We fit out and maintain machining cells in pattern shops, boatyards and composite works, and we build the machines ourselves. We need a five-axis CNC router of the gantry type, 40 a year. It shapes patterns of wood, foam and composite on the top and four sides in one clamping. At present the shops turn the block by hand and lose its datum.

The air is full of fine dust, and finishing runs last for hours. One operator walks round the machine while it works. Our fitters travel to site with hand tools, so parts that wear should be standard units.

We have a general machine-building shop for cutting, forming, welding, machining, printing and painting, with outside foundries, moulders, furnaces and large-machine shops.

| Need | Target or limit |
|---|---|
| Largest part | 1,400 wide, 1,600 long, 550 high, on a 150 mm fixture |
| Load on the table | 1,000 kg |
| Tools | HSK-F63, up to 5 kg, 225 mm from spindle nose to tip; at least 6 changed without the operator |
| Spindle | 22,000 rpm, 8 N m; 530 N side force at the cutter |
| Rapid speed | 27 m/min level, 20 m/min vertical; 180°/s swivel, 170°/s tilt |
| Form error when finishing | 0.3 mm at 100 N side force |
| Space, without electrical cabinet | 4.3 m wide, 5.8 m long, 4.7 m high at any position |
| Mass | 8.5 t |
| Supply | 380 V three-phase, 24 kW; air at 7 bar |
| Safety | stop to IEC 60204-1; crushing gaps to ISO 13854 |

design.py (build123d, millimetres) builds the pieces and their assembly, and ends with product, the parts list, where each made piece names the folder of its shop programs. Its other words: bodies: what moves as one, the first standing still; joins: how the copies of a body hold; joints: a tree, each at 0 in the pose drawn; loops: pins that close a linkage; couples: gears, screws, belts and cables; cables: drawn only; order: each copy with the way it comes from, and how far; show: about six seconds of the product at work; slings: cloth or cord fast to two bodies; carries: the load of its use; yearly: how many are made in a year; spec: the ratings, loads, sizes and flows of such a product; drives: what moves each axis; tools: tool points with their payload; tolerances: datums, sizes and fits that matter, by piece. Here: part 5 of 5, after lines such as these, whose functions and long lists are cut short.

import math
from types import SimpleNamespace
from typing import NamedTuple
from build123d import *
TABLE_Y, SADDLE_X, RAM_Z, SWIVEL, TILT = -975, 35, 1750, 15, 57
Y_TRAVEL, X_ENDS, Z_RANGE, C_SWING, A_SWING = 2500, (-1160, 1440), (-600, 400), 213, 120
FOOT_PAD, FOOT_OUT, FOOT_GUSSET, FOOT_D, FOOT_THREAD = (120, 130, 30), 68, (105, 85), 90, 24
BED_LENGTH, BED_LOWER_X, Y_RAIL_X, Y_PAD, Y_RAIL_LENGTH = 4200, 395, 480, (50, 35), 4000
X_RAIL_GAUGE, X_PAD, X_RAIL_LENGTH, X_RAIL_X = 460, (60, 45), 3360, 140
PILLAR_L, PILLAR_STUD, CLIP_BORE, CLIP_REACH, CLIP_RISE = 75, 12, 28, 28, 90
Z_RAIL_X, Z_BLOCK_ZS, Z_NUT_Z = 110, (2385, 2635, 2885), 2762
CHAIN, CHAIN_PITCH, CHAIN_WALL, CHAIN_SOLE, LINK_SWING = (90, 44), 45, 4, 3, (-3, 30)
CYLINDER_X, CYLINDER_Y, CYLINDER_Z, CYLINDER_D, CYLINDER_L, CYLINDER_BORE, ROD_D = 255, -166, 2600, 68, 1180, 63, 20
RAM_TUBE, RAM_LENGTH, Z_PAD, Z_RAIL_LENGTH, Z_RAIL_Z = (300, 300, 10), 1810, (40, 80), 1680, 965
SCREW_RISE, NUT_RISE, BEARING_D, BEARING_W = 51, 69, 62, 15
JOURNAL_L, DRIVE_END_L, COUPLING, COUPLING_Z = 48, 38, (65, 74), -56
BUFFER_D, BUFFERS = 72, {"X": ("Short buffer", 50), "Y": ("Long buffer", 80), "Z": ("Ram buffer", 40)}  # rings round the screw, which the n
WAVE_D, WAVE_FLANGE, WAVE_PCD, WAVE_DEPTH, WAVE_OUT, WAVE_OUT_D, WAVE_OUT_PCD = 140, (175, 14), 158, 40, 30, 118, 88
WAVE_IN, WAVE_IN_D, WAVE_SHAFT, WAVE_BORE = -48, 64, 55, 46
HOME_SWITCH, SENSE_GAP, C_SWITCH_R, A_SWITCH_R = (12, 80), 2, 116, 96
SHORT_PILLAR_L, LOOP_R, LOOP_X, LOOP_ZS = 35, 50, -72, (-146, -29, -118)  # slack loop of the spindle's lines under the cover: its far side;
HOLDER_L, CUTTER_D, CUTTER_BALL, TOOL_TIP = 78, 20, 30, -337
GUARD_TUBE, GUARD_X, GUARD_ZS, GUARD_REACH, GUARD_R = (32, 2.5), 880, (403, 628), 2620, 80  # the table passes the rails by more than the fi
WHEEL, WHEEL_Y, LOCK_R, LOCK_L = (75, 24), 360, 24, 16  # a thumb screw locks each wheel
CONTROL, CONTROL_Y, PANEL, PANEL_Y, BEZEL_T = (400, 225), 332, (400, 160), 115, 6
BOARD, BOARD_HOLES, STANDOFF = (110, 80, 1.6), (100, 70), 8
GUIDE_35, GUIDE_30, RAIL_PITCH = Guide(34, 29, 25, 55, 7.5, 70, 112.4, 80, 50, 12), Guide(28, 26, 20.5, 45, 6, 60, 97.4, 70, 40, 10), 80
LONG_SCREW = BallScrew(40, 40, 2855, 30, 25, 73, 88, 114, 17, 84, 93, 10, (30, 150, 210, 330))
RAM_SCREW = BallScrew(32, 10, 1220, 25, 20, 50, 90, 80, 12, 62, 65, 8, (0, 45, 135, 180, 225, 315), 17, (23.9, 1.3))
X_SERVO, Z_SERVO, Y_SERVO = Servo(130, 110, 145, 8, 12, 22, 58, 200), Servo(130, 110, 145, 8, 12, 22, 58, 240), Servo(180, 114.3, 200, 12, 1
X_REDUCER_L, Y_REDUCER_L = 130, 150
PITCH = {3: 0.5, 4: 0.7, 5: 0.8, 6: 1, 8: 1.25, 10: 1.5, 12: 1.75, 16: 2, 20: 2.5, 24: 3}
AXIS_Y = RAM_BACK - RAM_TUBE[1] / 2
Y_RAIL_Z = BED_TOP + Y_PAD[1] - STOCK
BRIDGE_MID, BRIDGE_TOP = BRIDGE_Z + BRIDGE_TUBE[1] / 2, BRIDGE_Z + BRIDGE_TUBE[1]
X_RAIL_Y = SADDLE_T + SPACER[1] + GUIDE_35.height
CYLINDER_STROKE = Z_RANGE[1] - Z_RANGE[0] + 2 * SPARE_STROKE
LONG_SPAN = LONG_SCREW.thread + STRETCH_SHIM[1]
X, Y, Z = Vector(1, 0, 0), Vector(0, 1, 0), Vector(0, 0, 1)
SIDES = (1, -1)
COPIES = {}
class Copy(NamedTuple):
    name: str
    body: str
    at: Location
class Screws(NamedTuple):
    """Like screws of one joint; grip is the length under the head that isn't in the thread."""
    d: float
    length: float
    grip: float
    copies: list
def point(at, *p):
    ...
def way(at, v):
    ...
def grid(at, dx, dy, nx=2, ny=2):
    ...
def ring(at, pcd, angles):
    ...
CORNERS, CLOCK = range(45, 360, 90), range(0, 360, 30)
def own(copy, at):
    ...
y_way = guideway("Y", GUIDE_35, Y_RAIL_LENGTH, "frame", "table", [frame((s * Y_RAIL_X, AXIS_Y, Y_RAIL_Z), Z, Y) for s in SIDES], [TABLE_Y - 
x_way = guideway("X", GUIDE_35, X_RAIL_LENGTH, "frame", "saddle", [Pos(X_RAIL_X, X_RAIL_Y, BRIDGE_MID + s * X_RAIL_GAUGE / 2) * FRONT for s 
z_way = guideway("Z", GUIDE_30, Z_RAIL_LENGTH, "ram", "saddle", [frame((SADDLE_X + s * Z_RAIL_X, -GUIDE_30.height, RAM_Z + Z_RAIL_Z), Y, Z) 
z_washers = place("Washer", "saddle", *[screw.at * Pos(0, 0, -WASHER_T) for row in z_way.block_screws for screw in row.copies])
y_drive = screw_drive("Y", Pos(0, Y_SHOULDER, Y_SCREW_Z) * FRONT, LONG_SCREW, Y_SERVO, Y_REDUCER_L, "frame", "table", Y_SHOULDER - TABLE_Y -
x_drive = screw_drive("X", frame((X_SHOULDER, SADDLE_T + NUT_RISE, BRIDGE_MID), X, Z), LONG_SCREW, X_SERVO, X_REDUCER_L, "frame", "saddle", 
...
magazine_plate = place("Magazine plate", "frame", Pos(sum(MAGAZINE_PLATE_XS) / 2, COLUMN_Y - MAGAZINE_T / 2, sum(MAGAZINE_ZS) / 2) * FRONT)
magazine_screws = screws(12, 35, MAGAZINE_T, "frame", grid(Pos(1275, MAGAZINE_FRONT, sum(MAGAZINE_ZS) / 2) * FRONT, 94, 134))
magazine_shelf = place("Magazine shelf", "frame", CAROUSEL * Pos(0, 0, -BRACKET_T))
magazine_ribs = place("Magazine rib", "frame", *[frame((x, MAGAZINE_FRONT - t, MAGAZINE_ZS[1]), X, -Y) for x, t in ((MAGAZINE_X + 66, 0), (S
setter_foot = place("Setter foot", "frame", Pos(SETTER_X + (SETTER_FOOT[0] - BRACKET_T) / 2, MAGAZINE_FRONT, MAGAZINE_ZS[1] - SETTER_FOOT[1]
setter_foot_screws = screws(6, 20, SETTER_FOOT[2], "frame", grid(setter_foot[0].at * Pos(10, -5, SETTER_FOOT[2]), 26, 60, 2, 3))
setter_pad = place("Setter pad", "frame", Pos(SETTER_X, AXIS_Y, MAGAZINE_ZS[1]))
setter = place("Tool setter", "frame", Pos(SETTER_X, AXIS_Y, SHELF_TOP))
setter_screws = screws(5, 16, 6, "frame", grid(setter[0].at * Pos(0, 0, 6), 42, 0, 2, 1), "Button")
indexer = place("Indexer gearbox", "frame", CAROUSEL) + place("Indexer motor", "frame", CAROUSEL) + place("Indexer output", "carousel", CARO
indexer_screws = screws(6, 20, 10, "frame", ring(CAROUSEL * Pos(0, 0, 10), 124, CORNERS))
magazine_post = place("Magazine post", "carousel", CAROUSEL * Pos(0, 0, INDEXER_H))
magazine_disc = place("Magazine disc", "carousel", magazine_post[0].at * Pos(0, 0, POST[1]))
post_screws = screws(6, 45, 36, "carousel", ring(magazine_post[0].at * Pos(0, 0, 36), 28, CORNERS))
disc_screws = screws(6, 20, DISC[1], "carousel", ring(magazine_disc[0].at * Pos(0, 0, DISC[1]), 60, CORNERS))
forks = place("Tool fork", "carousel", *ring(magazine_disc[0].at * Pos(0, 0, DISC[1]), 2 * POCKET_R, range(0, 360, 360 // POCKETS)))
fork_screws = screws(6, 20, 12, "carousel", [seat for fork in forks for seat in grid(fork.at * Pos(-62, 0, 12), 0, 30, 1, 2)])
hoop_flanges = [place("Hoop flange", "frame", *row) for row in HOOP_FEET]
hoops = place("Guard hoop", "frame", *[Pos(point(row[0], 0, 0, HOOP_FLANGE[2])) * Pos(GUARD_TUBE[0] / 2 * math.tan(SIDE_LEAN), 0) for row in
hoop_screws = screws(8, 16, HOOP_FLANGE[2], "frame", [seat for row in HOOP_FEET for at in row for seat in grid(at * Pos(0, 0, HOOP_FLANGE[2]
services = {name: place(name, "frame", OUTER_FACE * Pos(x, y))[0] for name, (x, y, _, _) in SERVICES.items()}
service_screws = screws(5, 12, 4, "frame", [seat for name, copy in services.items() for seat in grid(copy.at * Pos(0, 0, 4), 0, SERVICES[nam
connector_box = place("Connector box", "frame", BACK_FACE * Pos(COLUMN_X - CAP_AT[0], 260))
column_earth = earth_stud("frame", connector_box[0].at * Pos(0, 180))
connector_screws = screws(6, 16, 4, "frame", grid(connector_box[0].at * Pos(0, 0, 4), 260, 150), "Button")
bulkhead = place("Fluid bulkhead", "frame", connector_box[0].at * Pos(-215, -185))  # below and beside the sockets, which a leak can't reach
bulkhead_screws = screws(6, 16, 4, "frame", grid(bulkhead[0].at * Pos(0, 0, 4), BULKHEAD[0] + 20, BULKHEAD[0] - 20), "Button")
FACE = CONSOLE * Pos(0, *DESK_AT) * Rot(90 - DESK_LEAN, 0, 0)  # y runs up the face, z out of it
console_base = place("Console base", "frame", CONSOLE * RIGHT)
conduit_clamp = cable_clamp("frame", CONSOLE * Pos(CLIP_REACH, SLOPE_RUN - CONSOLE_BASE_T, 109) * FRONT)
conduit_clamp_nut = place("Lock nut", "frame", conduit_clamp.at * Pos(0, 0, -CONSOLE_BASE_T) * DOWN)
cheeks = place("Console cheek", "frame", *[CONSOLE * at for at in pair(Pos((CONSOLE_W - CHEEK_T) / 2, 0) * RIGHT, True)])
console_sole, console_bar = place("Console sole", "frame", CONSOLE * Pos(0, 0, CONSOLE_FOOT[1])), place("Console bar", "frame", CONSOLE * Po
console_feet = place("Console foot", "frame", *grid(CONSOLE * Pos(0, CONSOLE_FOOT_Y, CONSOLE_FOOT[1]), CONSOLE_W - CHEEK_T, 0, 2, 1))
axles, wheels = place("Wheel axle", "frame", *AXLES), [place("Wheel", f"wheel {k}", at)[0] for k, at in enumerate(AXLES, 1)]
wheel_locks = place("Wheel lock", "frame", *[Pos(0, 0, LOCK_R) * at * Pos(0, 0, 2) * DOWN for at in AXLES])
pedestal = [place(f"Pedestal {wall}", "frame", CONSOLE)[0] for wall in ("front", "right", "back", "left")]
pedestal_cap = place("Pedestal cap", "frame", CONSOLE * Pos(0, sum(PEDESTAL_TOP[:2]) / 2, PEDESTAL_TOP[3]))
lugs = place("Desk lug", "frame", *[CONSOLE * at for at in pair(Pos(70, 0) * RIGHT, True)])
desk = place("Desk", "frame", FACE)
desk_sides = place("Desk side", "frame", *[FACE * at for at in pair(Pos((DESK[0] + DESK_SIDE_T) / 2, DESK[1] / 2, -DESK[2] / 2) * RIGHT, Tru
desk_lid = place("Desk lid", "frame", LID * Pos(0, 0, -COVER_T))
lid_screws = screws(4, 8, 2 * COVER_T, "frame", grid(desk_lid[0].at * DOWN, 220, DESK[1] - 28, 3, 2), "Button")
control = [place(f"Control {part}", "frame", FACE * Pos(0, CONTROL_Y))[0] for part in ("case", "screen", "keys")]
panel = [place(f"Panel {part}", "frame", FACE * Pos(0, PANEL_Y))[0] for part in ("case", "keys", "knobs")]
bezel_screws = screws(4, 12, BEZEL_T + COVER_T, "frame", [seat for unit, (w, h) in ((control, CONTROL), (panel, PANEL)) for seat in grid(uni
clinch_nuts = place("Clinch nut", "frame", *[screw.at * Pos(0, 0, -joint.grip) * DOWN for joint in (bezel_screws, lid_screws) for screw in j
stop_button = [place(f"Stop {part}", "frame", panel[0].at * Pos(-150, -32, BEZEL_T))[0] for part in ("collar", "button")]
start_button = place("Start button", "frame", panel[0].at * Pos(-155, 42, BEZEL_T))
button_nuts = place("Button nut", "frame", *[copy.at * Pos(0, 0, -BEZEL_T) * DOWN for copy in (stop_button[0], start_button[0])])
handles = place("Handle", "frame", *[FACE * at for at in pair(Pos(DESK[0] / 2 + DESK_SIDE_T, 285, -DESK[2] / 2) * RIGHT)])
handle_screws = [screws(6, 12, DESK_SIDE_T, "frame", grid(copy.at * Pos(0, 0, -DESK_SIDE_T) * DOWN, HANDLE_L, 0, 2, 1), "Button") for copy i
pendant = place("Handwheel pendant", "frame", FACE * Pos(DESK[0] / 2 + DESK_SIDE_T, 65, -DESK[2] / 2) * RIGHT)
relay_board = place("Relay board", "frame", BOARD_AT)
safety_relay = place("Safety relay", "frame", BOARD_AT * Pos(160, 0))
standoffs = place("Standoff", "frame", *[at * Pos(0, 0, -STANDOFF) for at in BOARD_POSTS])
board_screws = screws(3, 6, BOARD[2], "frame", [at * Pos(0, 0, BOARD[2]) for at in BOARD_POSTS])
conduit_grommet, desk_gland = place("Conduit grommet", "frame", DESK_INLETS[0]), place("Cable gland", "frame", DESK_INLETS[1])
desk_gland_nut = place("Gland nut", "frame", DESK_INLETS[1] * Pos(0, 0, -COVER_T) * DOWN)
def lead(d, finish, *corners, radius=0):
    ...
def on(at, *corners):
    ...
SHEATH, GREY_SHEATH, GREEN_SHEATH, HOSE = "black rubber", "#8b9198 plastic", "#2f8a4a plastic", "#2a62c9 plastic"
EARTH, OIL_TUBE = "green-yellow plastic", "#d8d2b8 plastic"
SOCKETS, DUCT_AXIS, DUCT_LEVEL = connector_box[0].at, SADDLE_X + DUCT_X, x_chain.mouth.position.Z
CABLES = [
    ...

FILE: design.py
    lead(6, SHEATH, point(panel[0].at, 80, PANEL[1] / 2 - 16, -15), point(control[0].at, 80, 16 - CONTROL[1] / 2, -15)),
    lead(7, EARTH, point(SOCKETS, 0, 85, 5), point(column_earth.at, 0, -36, 5)),
    lead(3, "red plastic", *on(rope_switch[0].at, (-70, 0, 35), (-150, 0, 35)),  # trip rope round all four sides, without its tensioner and end spring
         *[point(rope_eyes[side][k].at, 0, y, z) for side, k, y, z in ((1, -2, 50, 20), (1, 0, -13, 20), (0, 0, -13, 20), (0, -1, 13, 20), (1, -1, 0, 30))]),
]


# ---------------------------------------------------------------- pieces
S235, DC01, C45, ALUMINIUM = "mild steel S235", "steel DC01", "steel C45", "aluminium 6061-T6"
GREY, YELLOW, BLACK, LIGHT = "#5f7082 paint", "#f2b01e paint", "#17191d paint", "#b9bec4 paint"
PIECES = {}


def made(material, finish, *names):
    PIECES.update({name: {"folder": name.lower().replace(" ", "_"), "material": material, "finish": finish} for name in names})


def bought(unit, *parts):
    """Each part of the unit as (name, material, finish, grams, threads ...)."""
    for name, material, finish, grams, *threads in parts:
        PIECES[name] = {"bought": unit, "material": material, "finish": finish, "grams": grams, **({"threads": threads} if threads else {})}


def thread(male, d, z0, z1, pitch=0, at=Pos()):
    return {"male": male, "d": d, "pitch": pitch or PITCH[d], "from": point(at, 0, 0, z0), "to": point(at, 0, 0, z1)}


def tapped(copy, joint):
    return [thread(False, joint.d, -joint.grip, -joint.length - 2 * PITCH[joint.d], at=own(copy, screw.at)) for screw in joint.copies]


made(S235, GREY, "Base tube", "Base tie", "Base end", "Riser", "Leg", "Leg end", "Brace", "Bed tube", "Rail tube right", "Rail tube left", "Bed tie", "Y pad", "Bed end", "Foot pad", "Foot gusset", "Tray block", "Block seat")
made(S235, GREY, "Deck side", "Deck end", "Deck joist", "Skirt side", "Skirt end", "Runner", "Runner pad", "Cross pad", "Side pad", "Nut seat", "Apron", "Switch dog", "Corner block")
made(S235, GREY, "Column seat", "Column foot", "Column inner", "Lower diaphragm", "Upper diaphragm", "Column cap", "Inner knee", "Outer knee", *[f"Column {wall} {side}" for wall in ("front", "outer", "back") for side in ("right", "left")])
made(S235, GREY, "Bridge tube", "Bridge rib", "End rib", "Bridge seat", "X pad", "End cover", "Bellows strip", "Saddle", "Chain plate", "Duct post", "Duct", "Bracket back", "Bracket shelf", "Bracket gusset")
made(S235, GREY, "Ram tube", "Lift pad", "Ram hatch", "Ram rib", "Ram foot", "Ram cap", "Z pad", "Elbow flange", "Elbow arm", "Elbow drop", "Elbow mouth", "Console base", "Console cheek", "Pedestal cap", "Desk lug", "Desk side")
made(S235, GREY, "Console sole", "Console bar", "Setter foot")
made(DC01, GREY, "Nose hood", "Nose face", "Bridge tray", "Bellows plate", "Ram cover", "Ram cover side", "Pedestal front", "Pedestal right", "Pedestal back", "Pedestal left", "Desk", "Desk lid")
made(DC01, LIGHT, "Bed tray")
made(S235, YELLOW, "Guard hairpin", "Guard post", "Guard flange", "Switch plate", "Hoop flange", "Guard hoop")
made("structural steel S355", YELLOW, "Guard arm")
made(S235, BLACK, "Magazine plate", "Magazine shelf", "Magazine rib", "Setter pad")
made(C45, "blackened steel", "Bearing block", "Nut housing 40", "Nut housing 32", "Saddle spacer", "Lift sleeve", "Rotor hub", "Spindle plate", "Tilt stop")
made(ALUMINIUM, "aluminium", "Lantern", "Motor plate", "Motor can", "Cable liner", "Magazine disc", "Bearing cap")
made(ALUMINIUM, "#7b8a94 paint", "Table top")
made(ALUMINIUM, BLACK, "Swivel flange")
made(ALUMINIUM, "#e3b866 paint", "Magazine post")
made("ductile iron", "#2b3440 paint", "Head arm")
made("PA12", "#e0381f paint", "Arm cover")
made("FR4", "green", "Relay board")

STEEL, HARD = "alloy steel", "bearing steel"
for axis, guide, size, length, per_metre, grams in (("Y", GUIDE_35, 35, Y_RAIL_LENGTH, 6.3, 1450), ("X", GUIDE_35, 35, X_RAIL_LENGTH, 6.3, 1450), ("Z", GUIDE_30, 30, Z_RAIL_LENGTH, 4.47, 880)):
    bought(f"profile rail and carriage {size}, standard, {length} long, with hole caps", (f"{axis} rail", HARD, "ground steel", round(per_metre * length)),
           (f"{axis} block", HARD, "ground steel", grams, *[thread(False, 8, guide.height, guide.height - guide.deep, at=at) for at in grid(Pos(), guide.holes, guide.holes)]))
for spec, screw_grams, nut_grams in ((LONG_SCREW, 26500, 2314), (RAM_SCREW, 7400, 935)):
    d, journal = spec.d, spec.journal
    tail_thread = [] if spec.tail_w else [thread(True, journal, LONG_SPAN + JOURNAL_L, LONG_SPAN + 2 * BEARING_W - 2, 1.5)]
    bought(f"ball screw and nut {d} x {spec.lead}, thread {spec.thread} long, ends finished to drawing",
           (f"Ball screw {d}", HARD, "bright steel", screw_grams, thread(True, d, 0, spec.thread, spec.lead), thread(True, journal, -JOURNAL_L, 2 - 2 * BEARING_W, 1.5), *tail_thread),
           (f"Ball nut {d}", HARD, "grey steel", nut_grams, thread(False, d, -spec.flange_t, spec.nut_l - spec.flange_t, spec.lead)))
    bought(f"angular contact ball bearing {journal}TAC62", (f"Thrust bearing {d} inner", HARD, "bright steel", 110), (f"Thrust bearing {d} outer", HARD, "bright steel", 120))
    bought(f"precision locknut M{journal} x 1.5", (f"Locknut {d}", STEEL, "blackened steel", 110, thread(False, journal, 0, 16, 1.5)))
    bought(f"backlash-free clamp coupling 65 x 74, keyed, bore {spec.end}, 160 N m", (f"Coupling {d}", "aluminium", "aluminium", 560))
bought("deep groove ball bearing 6305-2RS", ("Tail bearing 32 inner", HARD, "bright steel", 100), ("Tail bearing 32 outer", HARD, "bright steel", 110))
bought(f"shaft circlip DIN 471 {RAM_SCREW.journal} x {RAM_SCREW.groove[1] - 0.1:.1f}", ("Circlip 32", "spring steel", "blackened steel", 3))
PIECES["Circlip 32"]["flexible"] = True
for axis, rating, case_grams, rotor_grams in (("Y", "180 flange, 3 kW, 18 N m", 13500, 5500), ("X", "130 flange, 1.8 kW, 11 N m", 6300, 2500), ("Z", "130 flange, 1.8 kW, 11 N m, 24 V holding brake", 8000, 3000)):
    bought(f"AC servo motor 400 V, {rating}, absolute encoder", (f"{axis} servo", "aluminium", BLACK, case_grams), (f"{axis} servo rotor", STEEL, "bright steel", rotor_grams))
for axis, servo, length, grams in (("Y", Y_SERVO, Y_REDUCER_L, 6000), ("X", X_SERVO, X_REDUCER_L, 5000)):
    bought(f"planetary reducer 120, 3 to 1, 200 N m, for a {servo.square} flange", (f"{axis} reducer carrier", STEEL, "bright steel", 1800), (f"{axis} reducer sun", STEEL, "bright steel", 1100),
           (f"{axis} reducer", STEEL, "#1f4fb0 paint", grams, *[thread(False, servo.bolt, -length, 26 - length, at=at) for at in ring(Pos(), servo.pcd, CORNERS)]))
bought("strain wave reducer, hollow unit 40, 100 to 1, 265 N m, bore 46", ("Wave housing", STEEL, "grey steel", 4900),
       ("Wave output", HARD, "bright steel", 1600, *[thread(False, 6, WAVE_OUT, WAVE_OUT - 9, at=at) for at in ring(Pos(), WAVE_OUT_PCD, CLOCK)]),
       ("Wave generator", STEEL, "bright steel", 650, *[thread(False, 4, WAVE_IN, WAVE_IN + 5, at=at) for at in ring(Pos(), WAVE_SHAFT, CLOCK[::2])]))
bought("frameless servo motor 115 x 25, bore 72, 4.3 N m, wound for 3000 rpm at 320 V", ("Motor stator", "laminated silicon steel", "steel", 549), ("Motor windings", "copper, potted", "copper", 370), ("Motor rotor", "steel ring with neodymium magnets", "nickel", 367))
bought("spring-applied hollow brake 4 N m, 24 V 12 W, 134 x 20, with floating disc and splined hub, bore 70", ("Brake", S235, "zinc steel", 950, *tapped(c_joint.brake[0], c_joint.reader_screws)), ("Brake disc", STEEL, "blackened steel", 140), ("Brake hub", STEEL, "bright steel", 160))
bought("magnetic encoder ring and reader 81, bore 70, absolute 18 bit, with a multi-turn counter that its drive keeps alive", ("Encoder ring", S235, "blackened steel", 85), ("Encoder reader", "zinc die casting", "zinc", 32))
bought("inductive proximity sensor M12 x 1 x 80, flush, senses 4 mm, 24 V", ("Home switch", "brass", "nickel", 40, thread(True, HOME_SWITCH[0], 0, HOME_SWITCH[1], 1)))
bought("sensor jam nut M12 x 1", ("Switch nut", "brass", "nickel", 4, thread(False, HOME_SWITCH[0], 0, 4, 1)))
bought("hardened dowel pin 10 m6 x 20, steel, ISO 8734", ("Stop pin", "hardened steel, 60 HRC", "ground steel", 12))
bought("self-adhesive brass type plate 76 x 16", ("Type plate", "brass", "brass", 5))
bought("electrospindle motor 380 V 10 kW, 22000 rpm, water-cooled, air-sealed, HSK-F63, with 2 m flying leads and hoses of robot grade, for a twist of 360 degrees a metre", ("Spindle housing", "aluminium", "#1d232c paint", 6000), ("Spindle nose", STEEL, "bright steel", 900), ("Spindle stator", "laminated silicon steel", "copper", 4800),
       ("Spindle front bearings", HARD, "bright steel", 300), ("Spindle rear bearing", HARD, "bright steel", 150), ("Spindle piston", "aluminium", "aluminium", 180),
       ("Spindle shaft", STEEL, "bright steel", 2400), ("Spindle drawbar", STEEL, "blackened steel", 380), ("Spindle springs", "spring steel", "blackened steel", 300))
bought("shrink-fit tool holder HSK-F63, bore 20", ("Tool holder", STEEL, "bright steel", 950))
bought("ball-end router bit 30, shank 20", ("Cutter", "tool steel", "bright steel", 520))
for (name, length), joules, grams in zip(BUFFERS.values(), (270, 440, 130), (160, 250, 100)):
    bought(f"ball screw ring buffer {BUFFER_D} x {length}, polyurethane 90 Shore A, {joules} J at 35% squeeze", (name, "polyurethane rubber", "black rubber", grams))
bought("shim ring DIN 988 50 x 62, picked from 0.4 to 0.8", ("Bearing shim", "steel", "bright steel", 4))
bought("pack of precision shim rings 30 x 42, picked from 1.5 to 2.5 in steps of 0.01", ("Stretch shim", "steel", "bright steel", 11))
bought("progressive grease distributor, one nipple and seven outlets for 4 mm tube", ("Grease distributor", "aluminium", "aluminium", 300))
for name, face, grams in (("Limit switch", "top", 45), ("Ram switch", "side", 60)):
    bought(f"inductive limit switch, block form, senses 8 mm from its {face}, 24 V, NC", (name, "PBT", "#e8a020 plastic", grams))
bought("machine levelling foot M24 x 90, base 90, 2500 kg", ("Levelling foot", "steel", "blackened steel", 1050, thread(True, FOOT_THREAD, 30, 120)))
bought(f"air cylinder, round, {CYLINDER_BORE} x {CYLINDER_STROKE}, nose M32, ports G3/8, with breather, pulls 1680 N at 6 bar", ("Balance cylinder", "aluminium", "aluminium", 2900, thread(True, 32, 0, -30, 1.5)), ("Piston rod", C45, "chrome", 3600, thread(True, 16, *ROD_THREAD)))
bought("cylinder nose nut M32 x 1.5", ("Cylinder nut", "steel", "zinc steel", 50, thread(False, 32, 0, 10, 1.5)))
bought("cylinder rod eye M16 with spherical bearing, ISO 8139", ("Rod end", "steel", "blackened steel", 200, thread(False, 16, EYE_L, 36)))
bought("piston rod jam nut M16, thin", ("Rod nut", "steel", "blackened steel", 19, thread(False, 16, 0, 8)))
bought("cable gland M20 x 1.5, nylon, IP68", ("Cable gland", "PA6", "black plastic", 10, thread(True, 20, 0, -9, 1.5)))
bought("push-in rubber grommet for a 50 hole", ("Grommet", "rubber", "black rubber", 10))
bought("push-in rubber grommet for a 68 hole", ("Trunk grommet", "rubber", "black rubber", 15))
bought("push-in rubber grommet for a 68 hole in a 5 wall", ("Short grommet", "rubber", "black rubber", 6))
bought("ribbed plug for square tube 120 x 120 x 5", ("Duct plug", "PE", "#5f7082 plastic", 60))
bought("oil manifold with twelve metering valves for 4 mm tube", ("Oil manifold", "aluminium", "aluminium", 520))
for name, length, grams in (("Clamp pillar", PILLAR_L, 50), ("Short pillar", SHORT_PILLAR_L, 24)):
    bought(f"hexagon pillar M6 x {length}, stud and tapped hole", (name, "steel", "zinc steel", grams, thread(True, 6, 0, -PILLAR_STUD), thread(False, 6, length, length - PILLAR_STUD)))
bought("cushioned P-clip cable clamp 25 to 28, for M6", ("Cable clamp", "steel", "zinc steel", 18))
bought("push-in rubber grommet for a 40 hole", ("Conduit grommet", "rubber", "black rubber", 3))
bought("push-in rubber grommet for a 14 hole", ("Lead grommet", "rubber", "black rubber", 2.5))
bought("toothed lock washer DIN 6797 A 8.4", ("Toothed washer", "spring steel", "zinc steel", 0.7))
bought("earth cable lug 4 to 16 mm2 for an M8 stud", ("Earth lug", "copper", "tin", 12))
bought("tubular LED machine lamp 24 V 30 W, 940 long", ("Work lamp body", "aluminium", BLACK, 900), ("Work lamp tube", "PC", "#7f9aa5 plastic", 520))
bought("gland locknut M20 x 1.5", ("Gland nut", "PA6", "black plastic", 2, thread(False, 20, 0, 5, 1.5)))

for copy in bed_bellows + bridge_bellows:
    name = copy.name.rpartition("-")[0]
    bought(f"pleated way cover of coated fabric, made to size: {name.lower()}", (name, "fabric", "#0b0d12 plastic", 2500))
bought("energy chain 38 x 73, pitch 45, with two shelves and end brackets", *[(f"Chain {part}", "PA6-GF30", "black plastic", 75) for part in ("link", "foot", "pin bracket", "eye bracket")])
bought("eye bolt M6 x 40, 75 kg, steel C15E, zinc-plated", ("Rope eye", "steel", "zinc steel", 55, thread(True, 6, 0, -EYE_SHANK)))
bought("rope-pull stop switch, latching, 2 NC, 24 V", ("Rope switch", "zinc die casting", YELLOW, 650))
bought("tool length setter, 24 V, NC", ("Tool setter", "stainless steel", "bright steel", 260))
bought("geared servo motor 400 W with brake, planetary gearbox 50 to 1, flange output", ("Indexer gearbox", STEEL, "#d9c9a0 paint", 3600), ("Indexer motor", "aluminium", BLACK, 1500), ("Indexer output", STEEL, "bright steel", 650, *tapped(indexer[2], post_screws)))
bought("tool fork for HSK-F63", ("Tool fork", "acetal (POM)", "white plastic", 60))
bought("junction box 220 x 70 x 45, IP65", ("Junction box", "aluminium", YELLOW, 600))
bought("solenoid valve block, four stations, with a 4 bar regulator for sealing air, 24 V 8 W", ("Valve block", "aluminium", BLACK, 900))
bought("air filter 5 um and high-relief regulator G1/2, 1500 l/min, with check valve, gauge and pressure switch", ("Air unit", "aluminium", LIGHT, 650))
bought("automatic way oiler 0.3 l, 24 V 15 W", ("Oiler", "PA6", "#e8d030 plastic", 700))
bought("connector box with seven motor power sockets 380 V 30 A, six encoder sockets and two signal sockets, IP65", ("Connector box", "aluminium", LIGHT, 3200))
bought("bulkhead manifold with three quick couplings and push-in ports for air, water and oil", ("Fluid bulkhead", "aluminium", "aluminium", 1200))
bought("shoulder screw ISO 7379 10 x 25, M8", ("Wheel axle", STEEL, "blackened steel", 30, thread(True, 8, 0, -8)))
bought("wheel 75 x 24, plain bore 10, 60 kg", ("Wheel", "PA6", "black plastic", 110))
bought("rubber foot 20 x 10 with stud M6 x 10", ("Console foot", "rubber", "black rubber", 9, thread(True, 6, 0, 10)))
bought("knurled thumb screw DIN 653 M6 x 16", ("Wheel lock", "steel", "blackened steel", 21, thread(True, 6, 0, LOCK_L)))
bought("safety relay 24 V 4 W, two channels, monitored start, force-guided contacts: two instant and two delayed, 6 A", ("Safety relay", "PC", "yellow plastic", 235))
bought("five-axis CNC control with 10.4 inch screen, 24 V 40 W", ("Control case", "aluminium", "#39465a paint", 3000), ("Control screen", "glass", "#14181c plastic", 300), ("Control keys", "PC", "#b4b9c2 plastic", 90))
bought("operator keyboard unit with override switches, 24 V 5 W", ("Panel case", "aluminium", "#56616e paint", 1100), ("Panel keys", "PC", "#303844 plastic", 90), ("Panel knobs", "ABS", "black plastic", 70))
bought("mushroom stop switch with yellow collar, 22 mm, 2 NC, 24 V", ("Stop collar", "PA6", "yellow plastic", 45, thread(True, 22, 0, -16, 1.5)), ("Stop button", "PA6", "red plastic", 15))
bought("one-piece push button switch 22 mm, 1 NO, 24 V", ("Start button", "PA6", "white plastic", 35, thread(True, 22, 0, -16, 1.5)))
bought("push button nut M22 x 1.5", ("Button nut", "PA6", "black plastic", 2, thread(False, 22, 0, 6, 1.5)))
bought("bow handle 240, tapped M6", ("Handle", "PA6-GF30", "black plastic", 200, *tapped(handles[0], handle_screws[0])))
bought("handwheel pendant, 5 V, with a rubber-faced magnet back that pulls 85 N", ("Handwheel pendant", "ABS", "#20242e plastic", 550))
PIECES.update({"Lock nut": {"bought": "ISO7040 M6"}, "Clinch nut": {"bought": "CLINCH M4"}, "Foot nut": {"bought": f"ISO4032 M{FOOT_THREAD}"}, "Dowel": {"bought": f"ISO2338 {DOWEL[0]}x{DOWEL[1]}"}, "Standoff": {"bought": f"STANDOFF M3x{STANDOFF}"}})

PIECES.update({"Washer": {"bought": "ISO7089 M8"}, **{name: {"bought": name.replace("Dowel", "ISO2338")} for name in COPIES if name.startswith("Dowel ")}})
PIECES.update({name: {"bought": name.replace("Cap screw", "ISO4762").replace("Button screw", "ISO7380").replace("Countersunk screw", "ISO10642"), "finish": "blackened steel"} for name in COPIES if " screw M" in name})

# ---------------------------------------------------------------- joins and order of assembly
JOINS, CLEAR_OF, CHAINS = [], 200, (x_chain, z_chain)


def listed(*items):
    """The copies in these copies, screws and lists."""
    return [copy for item in items for copy in ([item] if isinstance(item, Copy) else listed(*(item.copies if isinstance(item, Screws) else item)))]


def names(*items):
    return [copy.name for copy in listed(*items)]


def join(kind, these, *those):
    JOINS.extend([a, b, kind] for a in names(these) for b in names(*those))


def together(items, source, travel=CLEAR_OF):
    return [{"put": names(items), "from": source, "travel": travel}]


def put(items, source=None, travel=CLEAR_OF):
    """A step for each copy, which comes along its own z unless a way is given."""
    return [{"put": [copy.name], "from": way(copy.at, Z) if source is None else source, "travel": travel} for copy in listed(items)]


def by_path(item, *moves):
    """The moves lead from its place outward."""
    return [{"put": names(item), "path": list(moves)}]


def fit(kind, items, source, *onto, travel=CLEAR_OF):
    join(kind, items, *onto)
    return put(items, source, travel)


def weld(items, source, *onto):  # MAG fillet, butt and plug welds; bed, table, columns, bridge and ram are stress-relieved at 600 C before their seats are milled
    return fit("weld", items, source, *onto)


def drive(*joints):
    """A step for the screws that point one way. Those of drives, guides, head and magazine are set with threadlocker."""
    steps = {}
    for screw in listed(*joints):
        steps.setdefault(tuple(round(v, 6) for v in way(screw.at, Z)), []).append(screw.name)
    return [{"put": copies_, "from": source, "travel": max(int(name.split("x")[-1].split("-")[0]) for name in copies_) + 10} for source, copies_ in steps.items()]


def fixed(unit, travel=CLEAR_OF):
    return put(unit.parts, travel=travel) + drive(unit.screw)


def aside(name, source, steps, travel=CLEAR_OF):
    return [{"group": name, "steps": steps}, {"put": ["@" + name], "from": source, "travel": travel}]


def guideway_steps(guides):
    return [step for rail_, blocks, rail_screws in zip(guides.rails, guides.blocks, guides.rail_screws) for step in put(rail_) + drive(rail_screws) + put(sorted(blocks, key=lambda block: own(rail_, block.at).position.X), way(rail_.at, X))]


def drive_steps(unit, seats):
    tail, head = way(unit.at, Z), way(unit.at, -Z)
    steps = together([unit.screw, unit.nut], tail) + put(unit.housing, tail) + drive(unit.nut_screws)
    for k, source in enumerate((head, tail)):
        steps += aside(f"{unit.axis} support {k + 1}", source, put(unit.blocks[k]) + fit("press", unit.buffers[k], None, unit.blocks[k]))
        steps += put(([], unit.stretch_shim)[k], source)
        for inner, outer in list(zip(unit.inner, unit.outer))[2 * k:2 * k + 2]:
            steps += together([inner, outer], source)
            join("press", inner, unit.screw)  # the journals are k5, drawn at nominal size
        steps += put((unit.locknuts[0], unit.circlip)[k], source)
    steps += put([unit.shims[0], unit.lantern], head) + fit("clamp", unit.coupling, head, unit.screw, (unit.reducer or unit.servo)[1]) + put(unit.plate, head) + drive(unit.lantern_screws)
    steps += together(unit.reducer or unit.servo, head) + put(unit.flange_screws, travel=35)
    if unit.reducer:
        steps += together(unit.servo, head) + drive(unit.servo_screws)
    pinned = [step for pins, seat in zip(unit.block_dowels, seats) for step in fit("press", pins, None, seat)]
    stretched = put([unit.locknuts[1:], unit.shims[1:], unit.cap], tail) + drive(unit.cap_screws)  # once both blocks are down, the locknut draws the tail pair home
    return pinned + aside(f"{unit.axis} drive", way(unit.at, Y), steps) + drive(unit.block_screws) + stretched


def joint_steps(joint):
    out, back = way(joint.at, Z), way(joint.at, -Z)
    join("glue", joint.stator[0], joint.can)
    join("press", joint.brake[2], joint.hub)
    return (together(joint.reducer, out) + drive(joint.reducer_screws) + fit("press", joint.dowel, out, joint.reducer[1]) + put(joint.hub, back) + drive(joint.hub_screws) + fit("glue", joint.magnets, back, joint.hub)
            + aside(f"{joint.axis} stator", back, put(joint.can, back) + together(joint.stator, back)) + drive(joint.can_screws)
            + together(joint.brake, back) + drive(joint.brake_screws) + fit("glue", joint.ring, back, joint.hub) + put(joint.reader, back) + drive(joint.reader_screws))


def bed_steps():
    steps = put(base_tubes[0], Z) + weld(base_ties, Y, base_tubes) + put(base_tubes[1], Y)
    for k, s in enumerate(SIDES):
        steps += weld(base_ends[k], s * X, base_tubes) + weld(column_seats[k], Z, base_tubes) + weld(risers[k], Z, base_tubes[k])
    steps += weld(bed_tubes, Z, risers) + weld(bed_ties, Z, bed_tubes)
    for leg, ends in zip(legs, leg_ends):
        steps += weld(leg, -Z, bed_tubes) + weld(ends[0], X, leg, bed_tubes[0]) + weld(ends[1], -X, leg, bed_tubes[1])
    for k in range(2):
        steps += weld(braces[k], -Z, leg_ends[1][k], base_tubes[0]) + weld(block_seats[k], Z, bed_ties[k]) + weld(rail_tubes[k], Z, bed_tubes[k]) + weld(y_pads[k], Z, rail_tubes[k])
    steps += weld(bed_ends, None, bed_tubes, rail_tubes)
    for (wall, at), pad, gussets in zip(FOOT_WALLS, foot_pads, foot_gussets):
        steps += weld(pad, -Z, wall) + weld(gussets, way(at, X), wall, pad)
    for block, under in zip(tray_blocks, (braces[0], *base_tubes)):
        steps += weld(block, Z, under)
    steps += together(feet, -Z) + put(foot_nuts, Z, 140) + put(bed_tray, Z) + drive(bed_tray_screws)
    return steps + guideway_steps(y_way) + drive_steps(y_drive, block_seats[:2]) + put(y_switches) + drive(y_switch_screws)


def table_steps():
    steps = put(deck_sides[0], Z) + weld([deck_ends, deck_joists], Z, deck_sides) + put(deck_sides[1], Z) + weld(corner_block, -X, deck_sides[1])
    steps += weld([runners, skirt_sides], -Z, deck_joists) + weld(nut_seat, -Z, deck_joists[2:4]) + weld(dog, -Z, deck_joists[-1])
    steps += weld(skirt_ends, -Z, skirt_sides, runners)
    for pad, under in zip(cross_pads + side_pads + runner_pads, [deck_ends[1], *deck_joists, deck_ends[0], *deck_sides, *runners]):
        steps += weld(pad, None, under)
    steps += weld(aprons, -Z, runners) + fit("press", y_drive.housing_dowels, -Z, nut_seat) + put(grease_block, -Z) + drive(grease_screws)
    steps = aside("table frame", Z, steps) + drive(y_way.block_screws, y_drive.housing_screws) + put(table_tops) + drive(top_screws)
    for k in range(2):
        steps += fit("press", top_dowels[k], Z, side_pads[k])
        steps += fit("glue", bed_bellows[k], Z, bed_ends[k], aprons[k])  # by glued-on hook-and-loop tape, which peels apart for service
        steps += aside(f"nose {k + 1}", way(BED_ENDS[k], Z), put(nose_hoods[k]) + weld(nose_faces[k], None, nose_hoods[k])) + drive(nose_screws[k])
    return steps


def guard_steps(k, s):
    rear, front = hairpins[k]
    steps = put(front, -Y) + fit("weld", guard_posts[k][:2], Y, front, travel=GUARD_REACH)
    steps += aside(f"rear rail {k + 1}", Y, put(rear, Y) + fit("weld", guard_posts[k][2], -Y, rear, travel=GUARD_REACH))
    join("weld", rear, front)
    for guard_arm, flange, hairpin in zip(guard_arms[k], guard_flanges[k], (front, front, rear)):
        steps += weld(guard_arm, -Z, hairpin) + weld(flange, -s * X, guard_arm)
    if s < 0:
        steps += weld(switch_plate, -X, rear) + put(rope_switch) + drive(rope_switch_screws)
    return aside(f"guard {k + 1}", s * X, steps + put([rope_eyes[k], rope_eye_nuts[k]])) + drive(guard_screws[k])


def column_steps(k, s):
    foot, front, inner, outer, back, cap = (row[k] for row in (column_feet, column_fronts, column_inners, column_outers, column_backs, column_caps))
    webs = [row[k] for row in diaphragms]
    steps = put(foot, Z) + weld(front, Z, foot) + weld(inner, Z, foot, front) + weld(webs, Y, front, inner) + weld(outer, s * X, foot, front, webs) + weld(back, Y, foot, inner, outer)
    steps += weld(cap, Z, front, inner, outer, back) + weld(inner_knees[k], -s * X, inner, cap) + weld(outer_knees[k], s * X, outer, cap)
    return aside(f"column {k + 1}", (s * X + Z).normalized(), steps) + drive(foot_screws[k]) + fit("press", foot_dowels[k], Z, column_seats[k])  # all dowels are m6 in H7, with retaining compound


def bridge_steps():
    steps = put(bridge_tube, Z) + [step for rib_ in bridge_ribs + end_ribs for step in weld(rib_, X * math.copysign(1, rib_.at.position.X), bridge_tube)]
    steps += weld(bridge_seats, -Z, bridge_tube) + weld([x_pads, block_seats[2:4]], -Y, bridge_tube)
    steps = aside("bridge", Z, steps + fit("press", [trunk_grommets, bridge_grommets, lead_grommets], None, bridge_tube)) + put(cap_screws, travel=120) + fit("press", cap_dowels[0], -Z, bridge_seats[0]) + fit("press", cap_dowels[1], -Z, bridge_seats[1])
    return steps + guideway_steps(x_way) + drive_steps(x_drive, block_seats[2:4]) + put(x_switches) + drive(x_switch_screws) + put(bridge_tray, Z) + together(lamp, -Z) + drive(tray_screws) + put(lamp_screws)


def ram_steps():
    steps = put(ram_tube) + weld(ram_ribs[1:], Z, ram_tube) + weld([ram_ribs[0], lift_pads, ram_foot], -Z, ram_tube) + weld(ram_cap, Z, ram_tube) + weld([block_seats[4:], z_pads], Y, ram_tube) + fixed(ram_earth, 2 * CLEAR_OF)
    steps += guideway_steps(z_way) + drive_steps(z_drive, block_seats[4:])
    pinned = fit("press", [datum_pins, z_drive.housing_dowels], -Y, saddle) + fit("press", [spacer_dowels, x_drive.housing_dowels], Y, saddle)
    steps += aside("saddle", Y, put(saddle) + pinned + put([z_switches, oil_manifold]) + drive(z_switch_screws, manifold_screws))
    steps += together(z_washers, Y) + drive(z_way.block_screws, z_drive.housing_screws) + put(spacers, Y)
    steps = aside("ram", -Y, steps) + drive(x_way.block_screws, x_drive.housing_screws)
    steps += aside("ram cover", -Y, put(ram_cover) + weld(ram_cover_side, -X, ram_cover) + put([gland, gland_nut])) + drive(cover_screws)
    steps += aside("elbow", X, put(elbow_flange) + weld(elbow_arm, X, elbow_flange) + weld(elbow_drop, -Z, elbow_arm) + weld(elbow_mouth, -Z, elbow_drop)) + drive(elbow_screws)
    join("press", elbow_grommets[0], ram_tube)
    steps += by_path(elbow_grommets[0], X * (ELBOW_RUN + 9), Z * -CLEAR_OF) + fit("press", mouth_grommet, Z, elbow_mouth) + fit("press", elbow_grommets[1], Z, elbow_arm)
    join("press", duct_grommets[:2], duct)
    duct_steps = put(chain_plate) + weld(duct_post, Y, chain_plate) + weld(duct, Z, duct_post) + by_path(duct_grommets[0], Z * 10, Y * -CLEAR_OF) + by_path(duct_grommets[1], X * 10, Y * CLEAR_OF)
    steps += aside("duct", X, duct_steps + fit("press", [duct_grommets[2], duct_plugs], None, duct)) + drive(chain_plate_screws)
    for k, s in enumerate(SIDES):
        bracket = put(bracket_backs[k]) + weld(bracket_shelves[k], -Y, bracket_backs[k]) + weld(bracket_gussets[k], -Y, bracket_backs[k], bracket_shelves[k])
        steps += aside(f"bracket {k + 1}", -Y, bracket) + drive(bracket_screws[k]) + together([cylinders[k], piston_rods[k]], Z) + put([cylinder_nuts[k], rod_nuts[k]], -Z) + put(sleeves[k]) + put(rod_ends[k], -Z)
    return steps + drive(lift_screws)


def head_steps():
    inward, down = way(TILT_AT, Z), way(PIVOT, -Z)
    swivel = put(swivel_flange) + fit("press", swivel_dowel, Z, swivel_flange) + fit("glue", type_plate, -Y, swivel_flange) + put([home_switches[0], home_nuts[0]])
    steps = aside("swivel", -Z, swivel + joint_steps(c_joint)) + together(swivel_screws, -Z)
    steps += aside("arm", -Z, put([arm, home_switches[1], home_nuts[1]]) + joint_steps(a_joint) + put(tilt_stop) + drive(tilt_stop_screws) + fit("glue", c_joint.liner, Z, arm)) + drive(arm_screws)
    steps += aside("spindle plate", inward, put(spindle_plate) + fit("press", stop_pin, inward, spindle_plate) + fit("glue", a_joint.liner, -inward, spindle_plate)) + drive(plate_screws)
    steps += aside("spindle", inward, together([spindle, spindle_rotor], inward) + fit("press", spindle_dowel, -inward, spindle[0]))
    steps += drive(spindle_screws) + fixed(arm_earth) + fixed(arm_clamp) + put([arm_cover, hatch]) + drive(arm_cover_screws, hatch_screws)
    return steps + aside("tool", down, fit("snap", holder, down, spindle_rotor[1]) + fit("press", cutter, down, holder))  # the drawbar's gripper holds the holder, and the cutter is shrunk in


def cover_steps():
    steps = put(x_chain.row[0], Z) + put(x_chain.row[-1], -X) + put([z_chain.row[0], z_chain.row[-1]], X) + drive(chain_screws, anchor_screws)
    steps += [{"put": [link.name], "in_place": "opened"} for chain in CHAINS for link in chain.row[1:-1]]  # each chain comes snapped together, and is laid in whole
    for k, s in enumerate(SIDES):
        steps += aside(f"end cover {k + 1}", s * X, put(end_covers[k]) + put(bellows_strips[k], -s * X) + drive(strip_screws[k]))
        steps += put(bellows_plates[k], s * X) + drive(end_screws[k], bellows_screws[k]) + fit("glue", bridge_bellows[k], -Y, end_covers[k], bellows_plates[k])  # by hook-and-loop tape
    return steps

def magazine_steps():
    bracket = put(magazine_plate) + weld(magazine_ribs[0], -Y, magazine_plate) + weld(magazine_shelf, Z, magazine_plate, magazine_ribs[0])
    setter_arm = put(setter_foot) + weld(magazine_ribs[1], -Y, setter_foot) + weld(setter_pad, Z, magazine_ribs[1])
    steps = aside("magazine bracket", -Y, bracket) + drive(magazine_screws) + aside("setter arm", -Y, setter_arm) + drive(setter_foot_screws)
    steps += together(indexer, Z) + drive(indexer_screws) + put(magazine_post) + drive(post_screws)
    steps += put(magazine_disc) + drive(disc_screws) + together(forks, Z) + drive(fork_screws) + put(setter) + drive(setter_screws)
    steps += put([*services.values(), connector_box, bulkhead]) + drive(service_screws, connector_screws, bulkhead_screws) + fixed(column_earth)
    for k in range(2):
        steps += aside(f"hoop {k + 1}", X, put(hoops[k], X) + weld(hoop_flanges[k], -X, hoops[k]))
    return steps + drive(hoop_screws)


def console_steps():
    out, (front, right, back, left) = way(FACE, Z), pedestal
    steps = put(console_base, Z) + weld(cheeks, -Z, console_base) + weld([console_bar, console_sole], -Z, cheeks)
    steps += weld(front, Z, console_base) + weld(right, X, console_base, front) + weld(left, -X, console_base, front) + weld(back, Z, console_base, right, left)
    steps += weld(pedestal_cap, Z, pedestal) + weld(lugs, Z, pedestal_cap) + aside("desk", Z, put(desk) + fit("press", clinch_nuts, None, desk, travel=10))
    join("weld", desk, lugs)
    steps += weld(desk_sides[0], X, desk) + weld(desk_sides[1], -X, desk)
    steps += [{"group": "conduit clamp", "steps": fixed(conduit_clamp)}, {"put": ["@conduit clamp"], "path": [Y * -(PILLAR_STUD + 1), Z * -CLEAR_OF]}] + put(conduit_clamp_nut)
    steps += put([wheels, axles, wheel_locks, handles]) + put(console_feet, -Z) + drive(handle_screws) + together(control, out) + together(panel, out) + drive(bezel_screws) + together(stop_button, out) + put([start_button, button_nuts])
    steps += put([desk_gland, desk_gland_nut], travel=20) + fit("press", conduit_grommet, None, desk, travel=20)
    steps += aside("lid", -out, put(desk_lid) + fit("press", standoffs, -out, desk_lid) + put([relay_board, safety_relay]) + drive(board_screws)) + drive(lid_screws)
    return aside("console", -X, steps + fit("magnet", pendant, X, desk_sides[0]))


ORDER = (bed_steps() + table_steps() + guard_steps(0, 1) + guard_steps(1, -1) + column_steps(0, 1) + column_steps(1, -1) + bridge_steps()
         + ram_steps() + head_steps() + cover_steps() + magazine_steps() + console_steps())

BODIES = {"frame": []}
for copy in listed(*COPIES.values()):
    BODIES.setdefault(copy.body, []).append(copy.name)


def hinge(name, carrier, moves, at, **more):
    return {"name": name, "type": "hinge", "on": carrier, "moves": moves, "at": at.position, "axis": way(at, Z), **more}


def geared(follows, leader, ratio, *between):
    return {"follows": follows, "drive": leader, "ratio": ratio, "between": names(*between), "unit": True}


def chain_hinges(chain):
    """The links are not driven: the fixed run lies in its tray, or hangs along the chain plate, and the bend rolls on with the axis."""
    return [hinge(link.body, before.body, link.body, link.at, range=[end - angle for end in LINK_SWING], limp=True) for before, link, angle in zip(chain.row, chain.row[1:-1], chain_bends(chain.links))]


def chain_pose(chain, travel):
    return {link.body: angle - drawn for link, angle, drawn in list(zip(chain.row[1:], chain_bends(chain.links, travel), chain_bends(chain.links)))[1:-12]}


def rolled(*moves):
    steps, end = [], dict.fromkeys(("X", "Y", "Z", "C", "A", "spindle", "magazine"), 0)
    for target, seconds in moves:
        start, end = end, {**end, **target}
        marks = {0, 0.02, 0.98, 1}
        for chain in CHAINS:
            a, b = start[chain.axis], end[chain.axis]
            marks |= {(s - a) / (b - a) for s in range(min(a, b), max(a, b)) if s % (2 * CHAIN_PITCH) == 0}
        for before, share in zip(sorted(marks), sorted(marks)[1:]):
            pose = {axis: start[axis] + share * (end[axis] - start[axis]) for axis in end}
            for chain in CHAINS:
                pose.update(chain_pose(chain, pose[chain.axis]))
            steps.append({"move": pose, "seconds": seconds * (math.acos(1 - 2 * share) - math.acos(1 - 2 * before)) / math.pi, "steady": True})
    return steps


product = {
    "name": "Five-axis fixed-bridge CNC router",
    "yearly": 40,
    "pieces": PIECES,
    "bodies": BODIES,
    "joins": JOINS,
    "joints": [
        {"name": "Y", "type": "slide", "on": "frame", "moves": "table", "at": [0, TABLE_Y, Y_RAIL_Z], "axis": Y, "range": [AXIS_Y - TABLE_Y + s * Y_TRAVEL / 2 for s in (-1, 1)]},
        {"name": "X", "type": "slide", "on": "frame", "moves": "saddle", "at": [SADDLE_X, X_RAIL_Y, BRIDGE_MID], "axis": X, "range": [x - SADDLE_X for x in X_ENDS]},
        {"name": "Z", "type": "slide", "on": "saddle", "moves": "ram", "at": [SADDLE_X, -GUIDE_30.height, Z_BLOCK_ZS[1]], "axis": Z, "range": Z_RANGE},  # the bare nose stays 9 over the table; the control allows for each tool's length
        hinge("C", "ram", "arm", ARM, range=[-C_SWING - SWIVEL, C_SWING - SWIVEL]),
        hinge("A", "arm", "spindle", TILT_AT, range=[-A_SWING - TILT, A_SWING - TILT]),
        hinge("spindle", "spindle", "shaft", PIVOT),
        hinge("magazine", "frame", "carousel", CAROUSEL),
        *[hinge(f"{unit.axis} screw", unit.fixed, f"{unit.axis} screw", unit.at) for unit in (y_drive, x_drive, z_drive)],
        *[hinge(f"{unit.axis} rotor", unit.fixed, f"{unit.axis} rotor", unit.at) for unit in (y_drive, x_drive, c_joint, a_joint)],
        *[hinge(wheel.body, "frame", wheel.body, wheel.at, holds_by=names(lock, wheel)) for wheel, lock in zip(wheels, wheel_locks)],
        *chain_hinges(x_chain), *chain_hinges(z_chain),
    ],
    "loops": [{"between": [link.body for link in chain.row[-2:]], "at": chain.row[-1].at.position, "axis": way(chain.row[-1].at, Z)} for chain in CHAINS],
    "couples": [
        *[geared(f"{unit.axis} screw", unit.axis, hand * 360 / unit.spec.lead, unit.screw, unit.nut) for unit, hand in ((y_drive, 1), (x_drive, -1), (z_drive, -1))],
        *[geared(f"{unit.axis} rotor", f"{unit.axis} screw", 3, unit.reducer[2], unit.reducer[1]) for unit in (y_drive, x_drive)],
        *[geared(f"{joint.axis} rotor", joint.axis, ratio, joint.reducer[2], joint.reducer[1]) for joint, ratio in ((c_joint, 100), (a_joint, -100))],
    ],
    # Thrust = motor torque x ratio x 2 pi x efficiency / lead; 450 mm/s is the long screws' safe 675 rpm.
    "drives": [
        {"joint": "Y", "by": names(y_drive.servo), "rated": 7200, "peak": 18000, "speed": 450},
        {"joint": "X", "by": names(x_drive.servo), "rated": 4400, "peak": 11000, "speed": 450},
        {"joint": "Z", "by": names(z_drive.servo), "rated": 6200, "peak": 15000, "speed": 333, "brake": True},
        {"joint": "C", "by": names(c_joint.stator[0], c_joint.magnets), "rated": 265, "peak": 568, "speed": 180, "brake": True},
        {"joint": "A", "by": names(a_joint.stator[0], a_joint.magnets), "rated": 265, "peak": 568, "speed": 170, "brake": True},
        {"joint": "spindle", "by": names(spindle[2], spindle_rotor[0]), "rated": 8, "peak": 10, "speed": 22000 * 6},
        {"joint": "magazine", "by": names(indexer[0], indexer[2]), "rated": 50, "peak": 120, "speed": 180, "brake": True},
    ],
    "tools": [{"on": cutter[0].name, "at": cutter[0].at.position, "payload_kg": 5}],
    "slings": [*[[copy.name, "frame", "table"] for copy in bed_bellows], *[[copy.name, "frame", "saddle"] for copy in bridge_bellows]],  # pleated covers, which close up and open along their axis
    "cables": CABLES,
    "order": ORDER,
    # These dowel holes are drilled and reamed through both pieces, once they are bolted up and set square; each piece is then numbered for its place.
    "tolerances": {"together": [["Saddle spacer", "Saddle"], ["Column foot", "Column seat"], ["Column cap", "Bridge seat"], ["Table top", "Side pad"]]},
    "show": rolled(
        ({"Y": 700, "X": -540, "Z": -270, "C": 165, "spindle": 720}, 1.9),
        ({"X": 0, "Z": 0, "A": -57, "spindle": 1440}, 1.4),
        ({"X": 540, "Z": -270, "A": -125, "spindle": 2160}, 1.4),
        ({"Y": 1300, "X": 0, "C": 75, "spindle": 2880, "magazine": 90}, 1.6),
        ({"Y": 0, "Z": 0, "C": 0, "A": 0, "spindle": 3600}, 3),
    ),
    "carries": [{"on": names(table_tops), "newtons": 10000}],
    "spec": {
        "grams": 7400000,
        "volts": 380, "watts": 24000,
        "loads": [{"on": cutter[0].name, "newtons": 530, "way": way(PIVOT, X), "at": point(cutter[0].at, 0, 0, CUTTER_BALL / 2)}],  # the spindle's 8 N m at the cutter's rim
    },
}
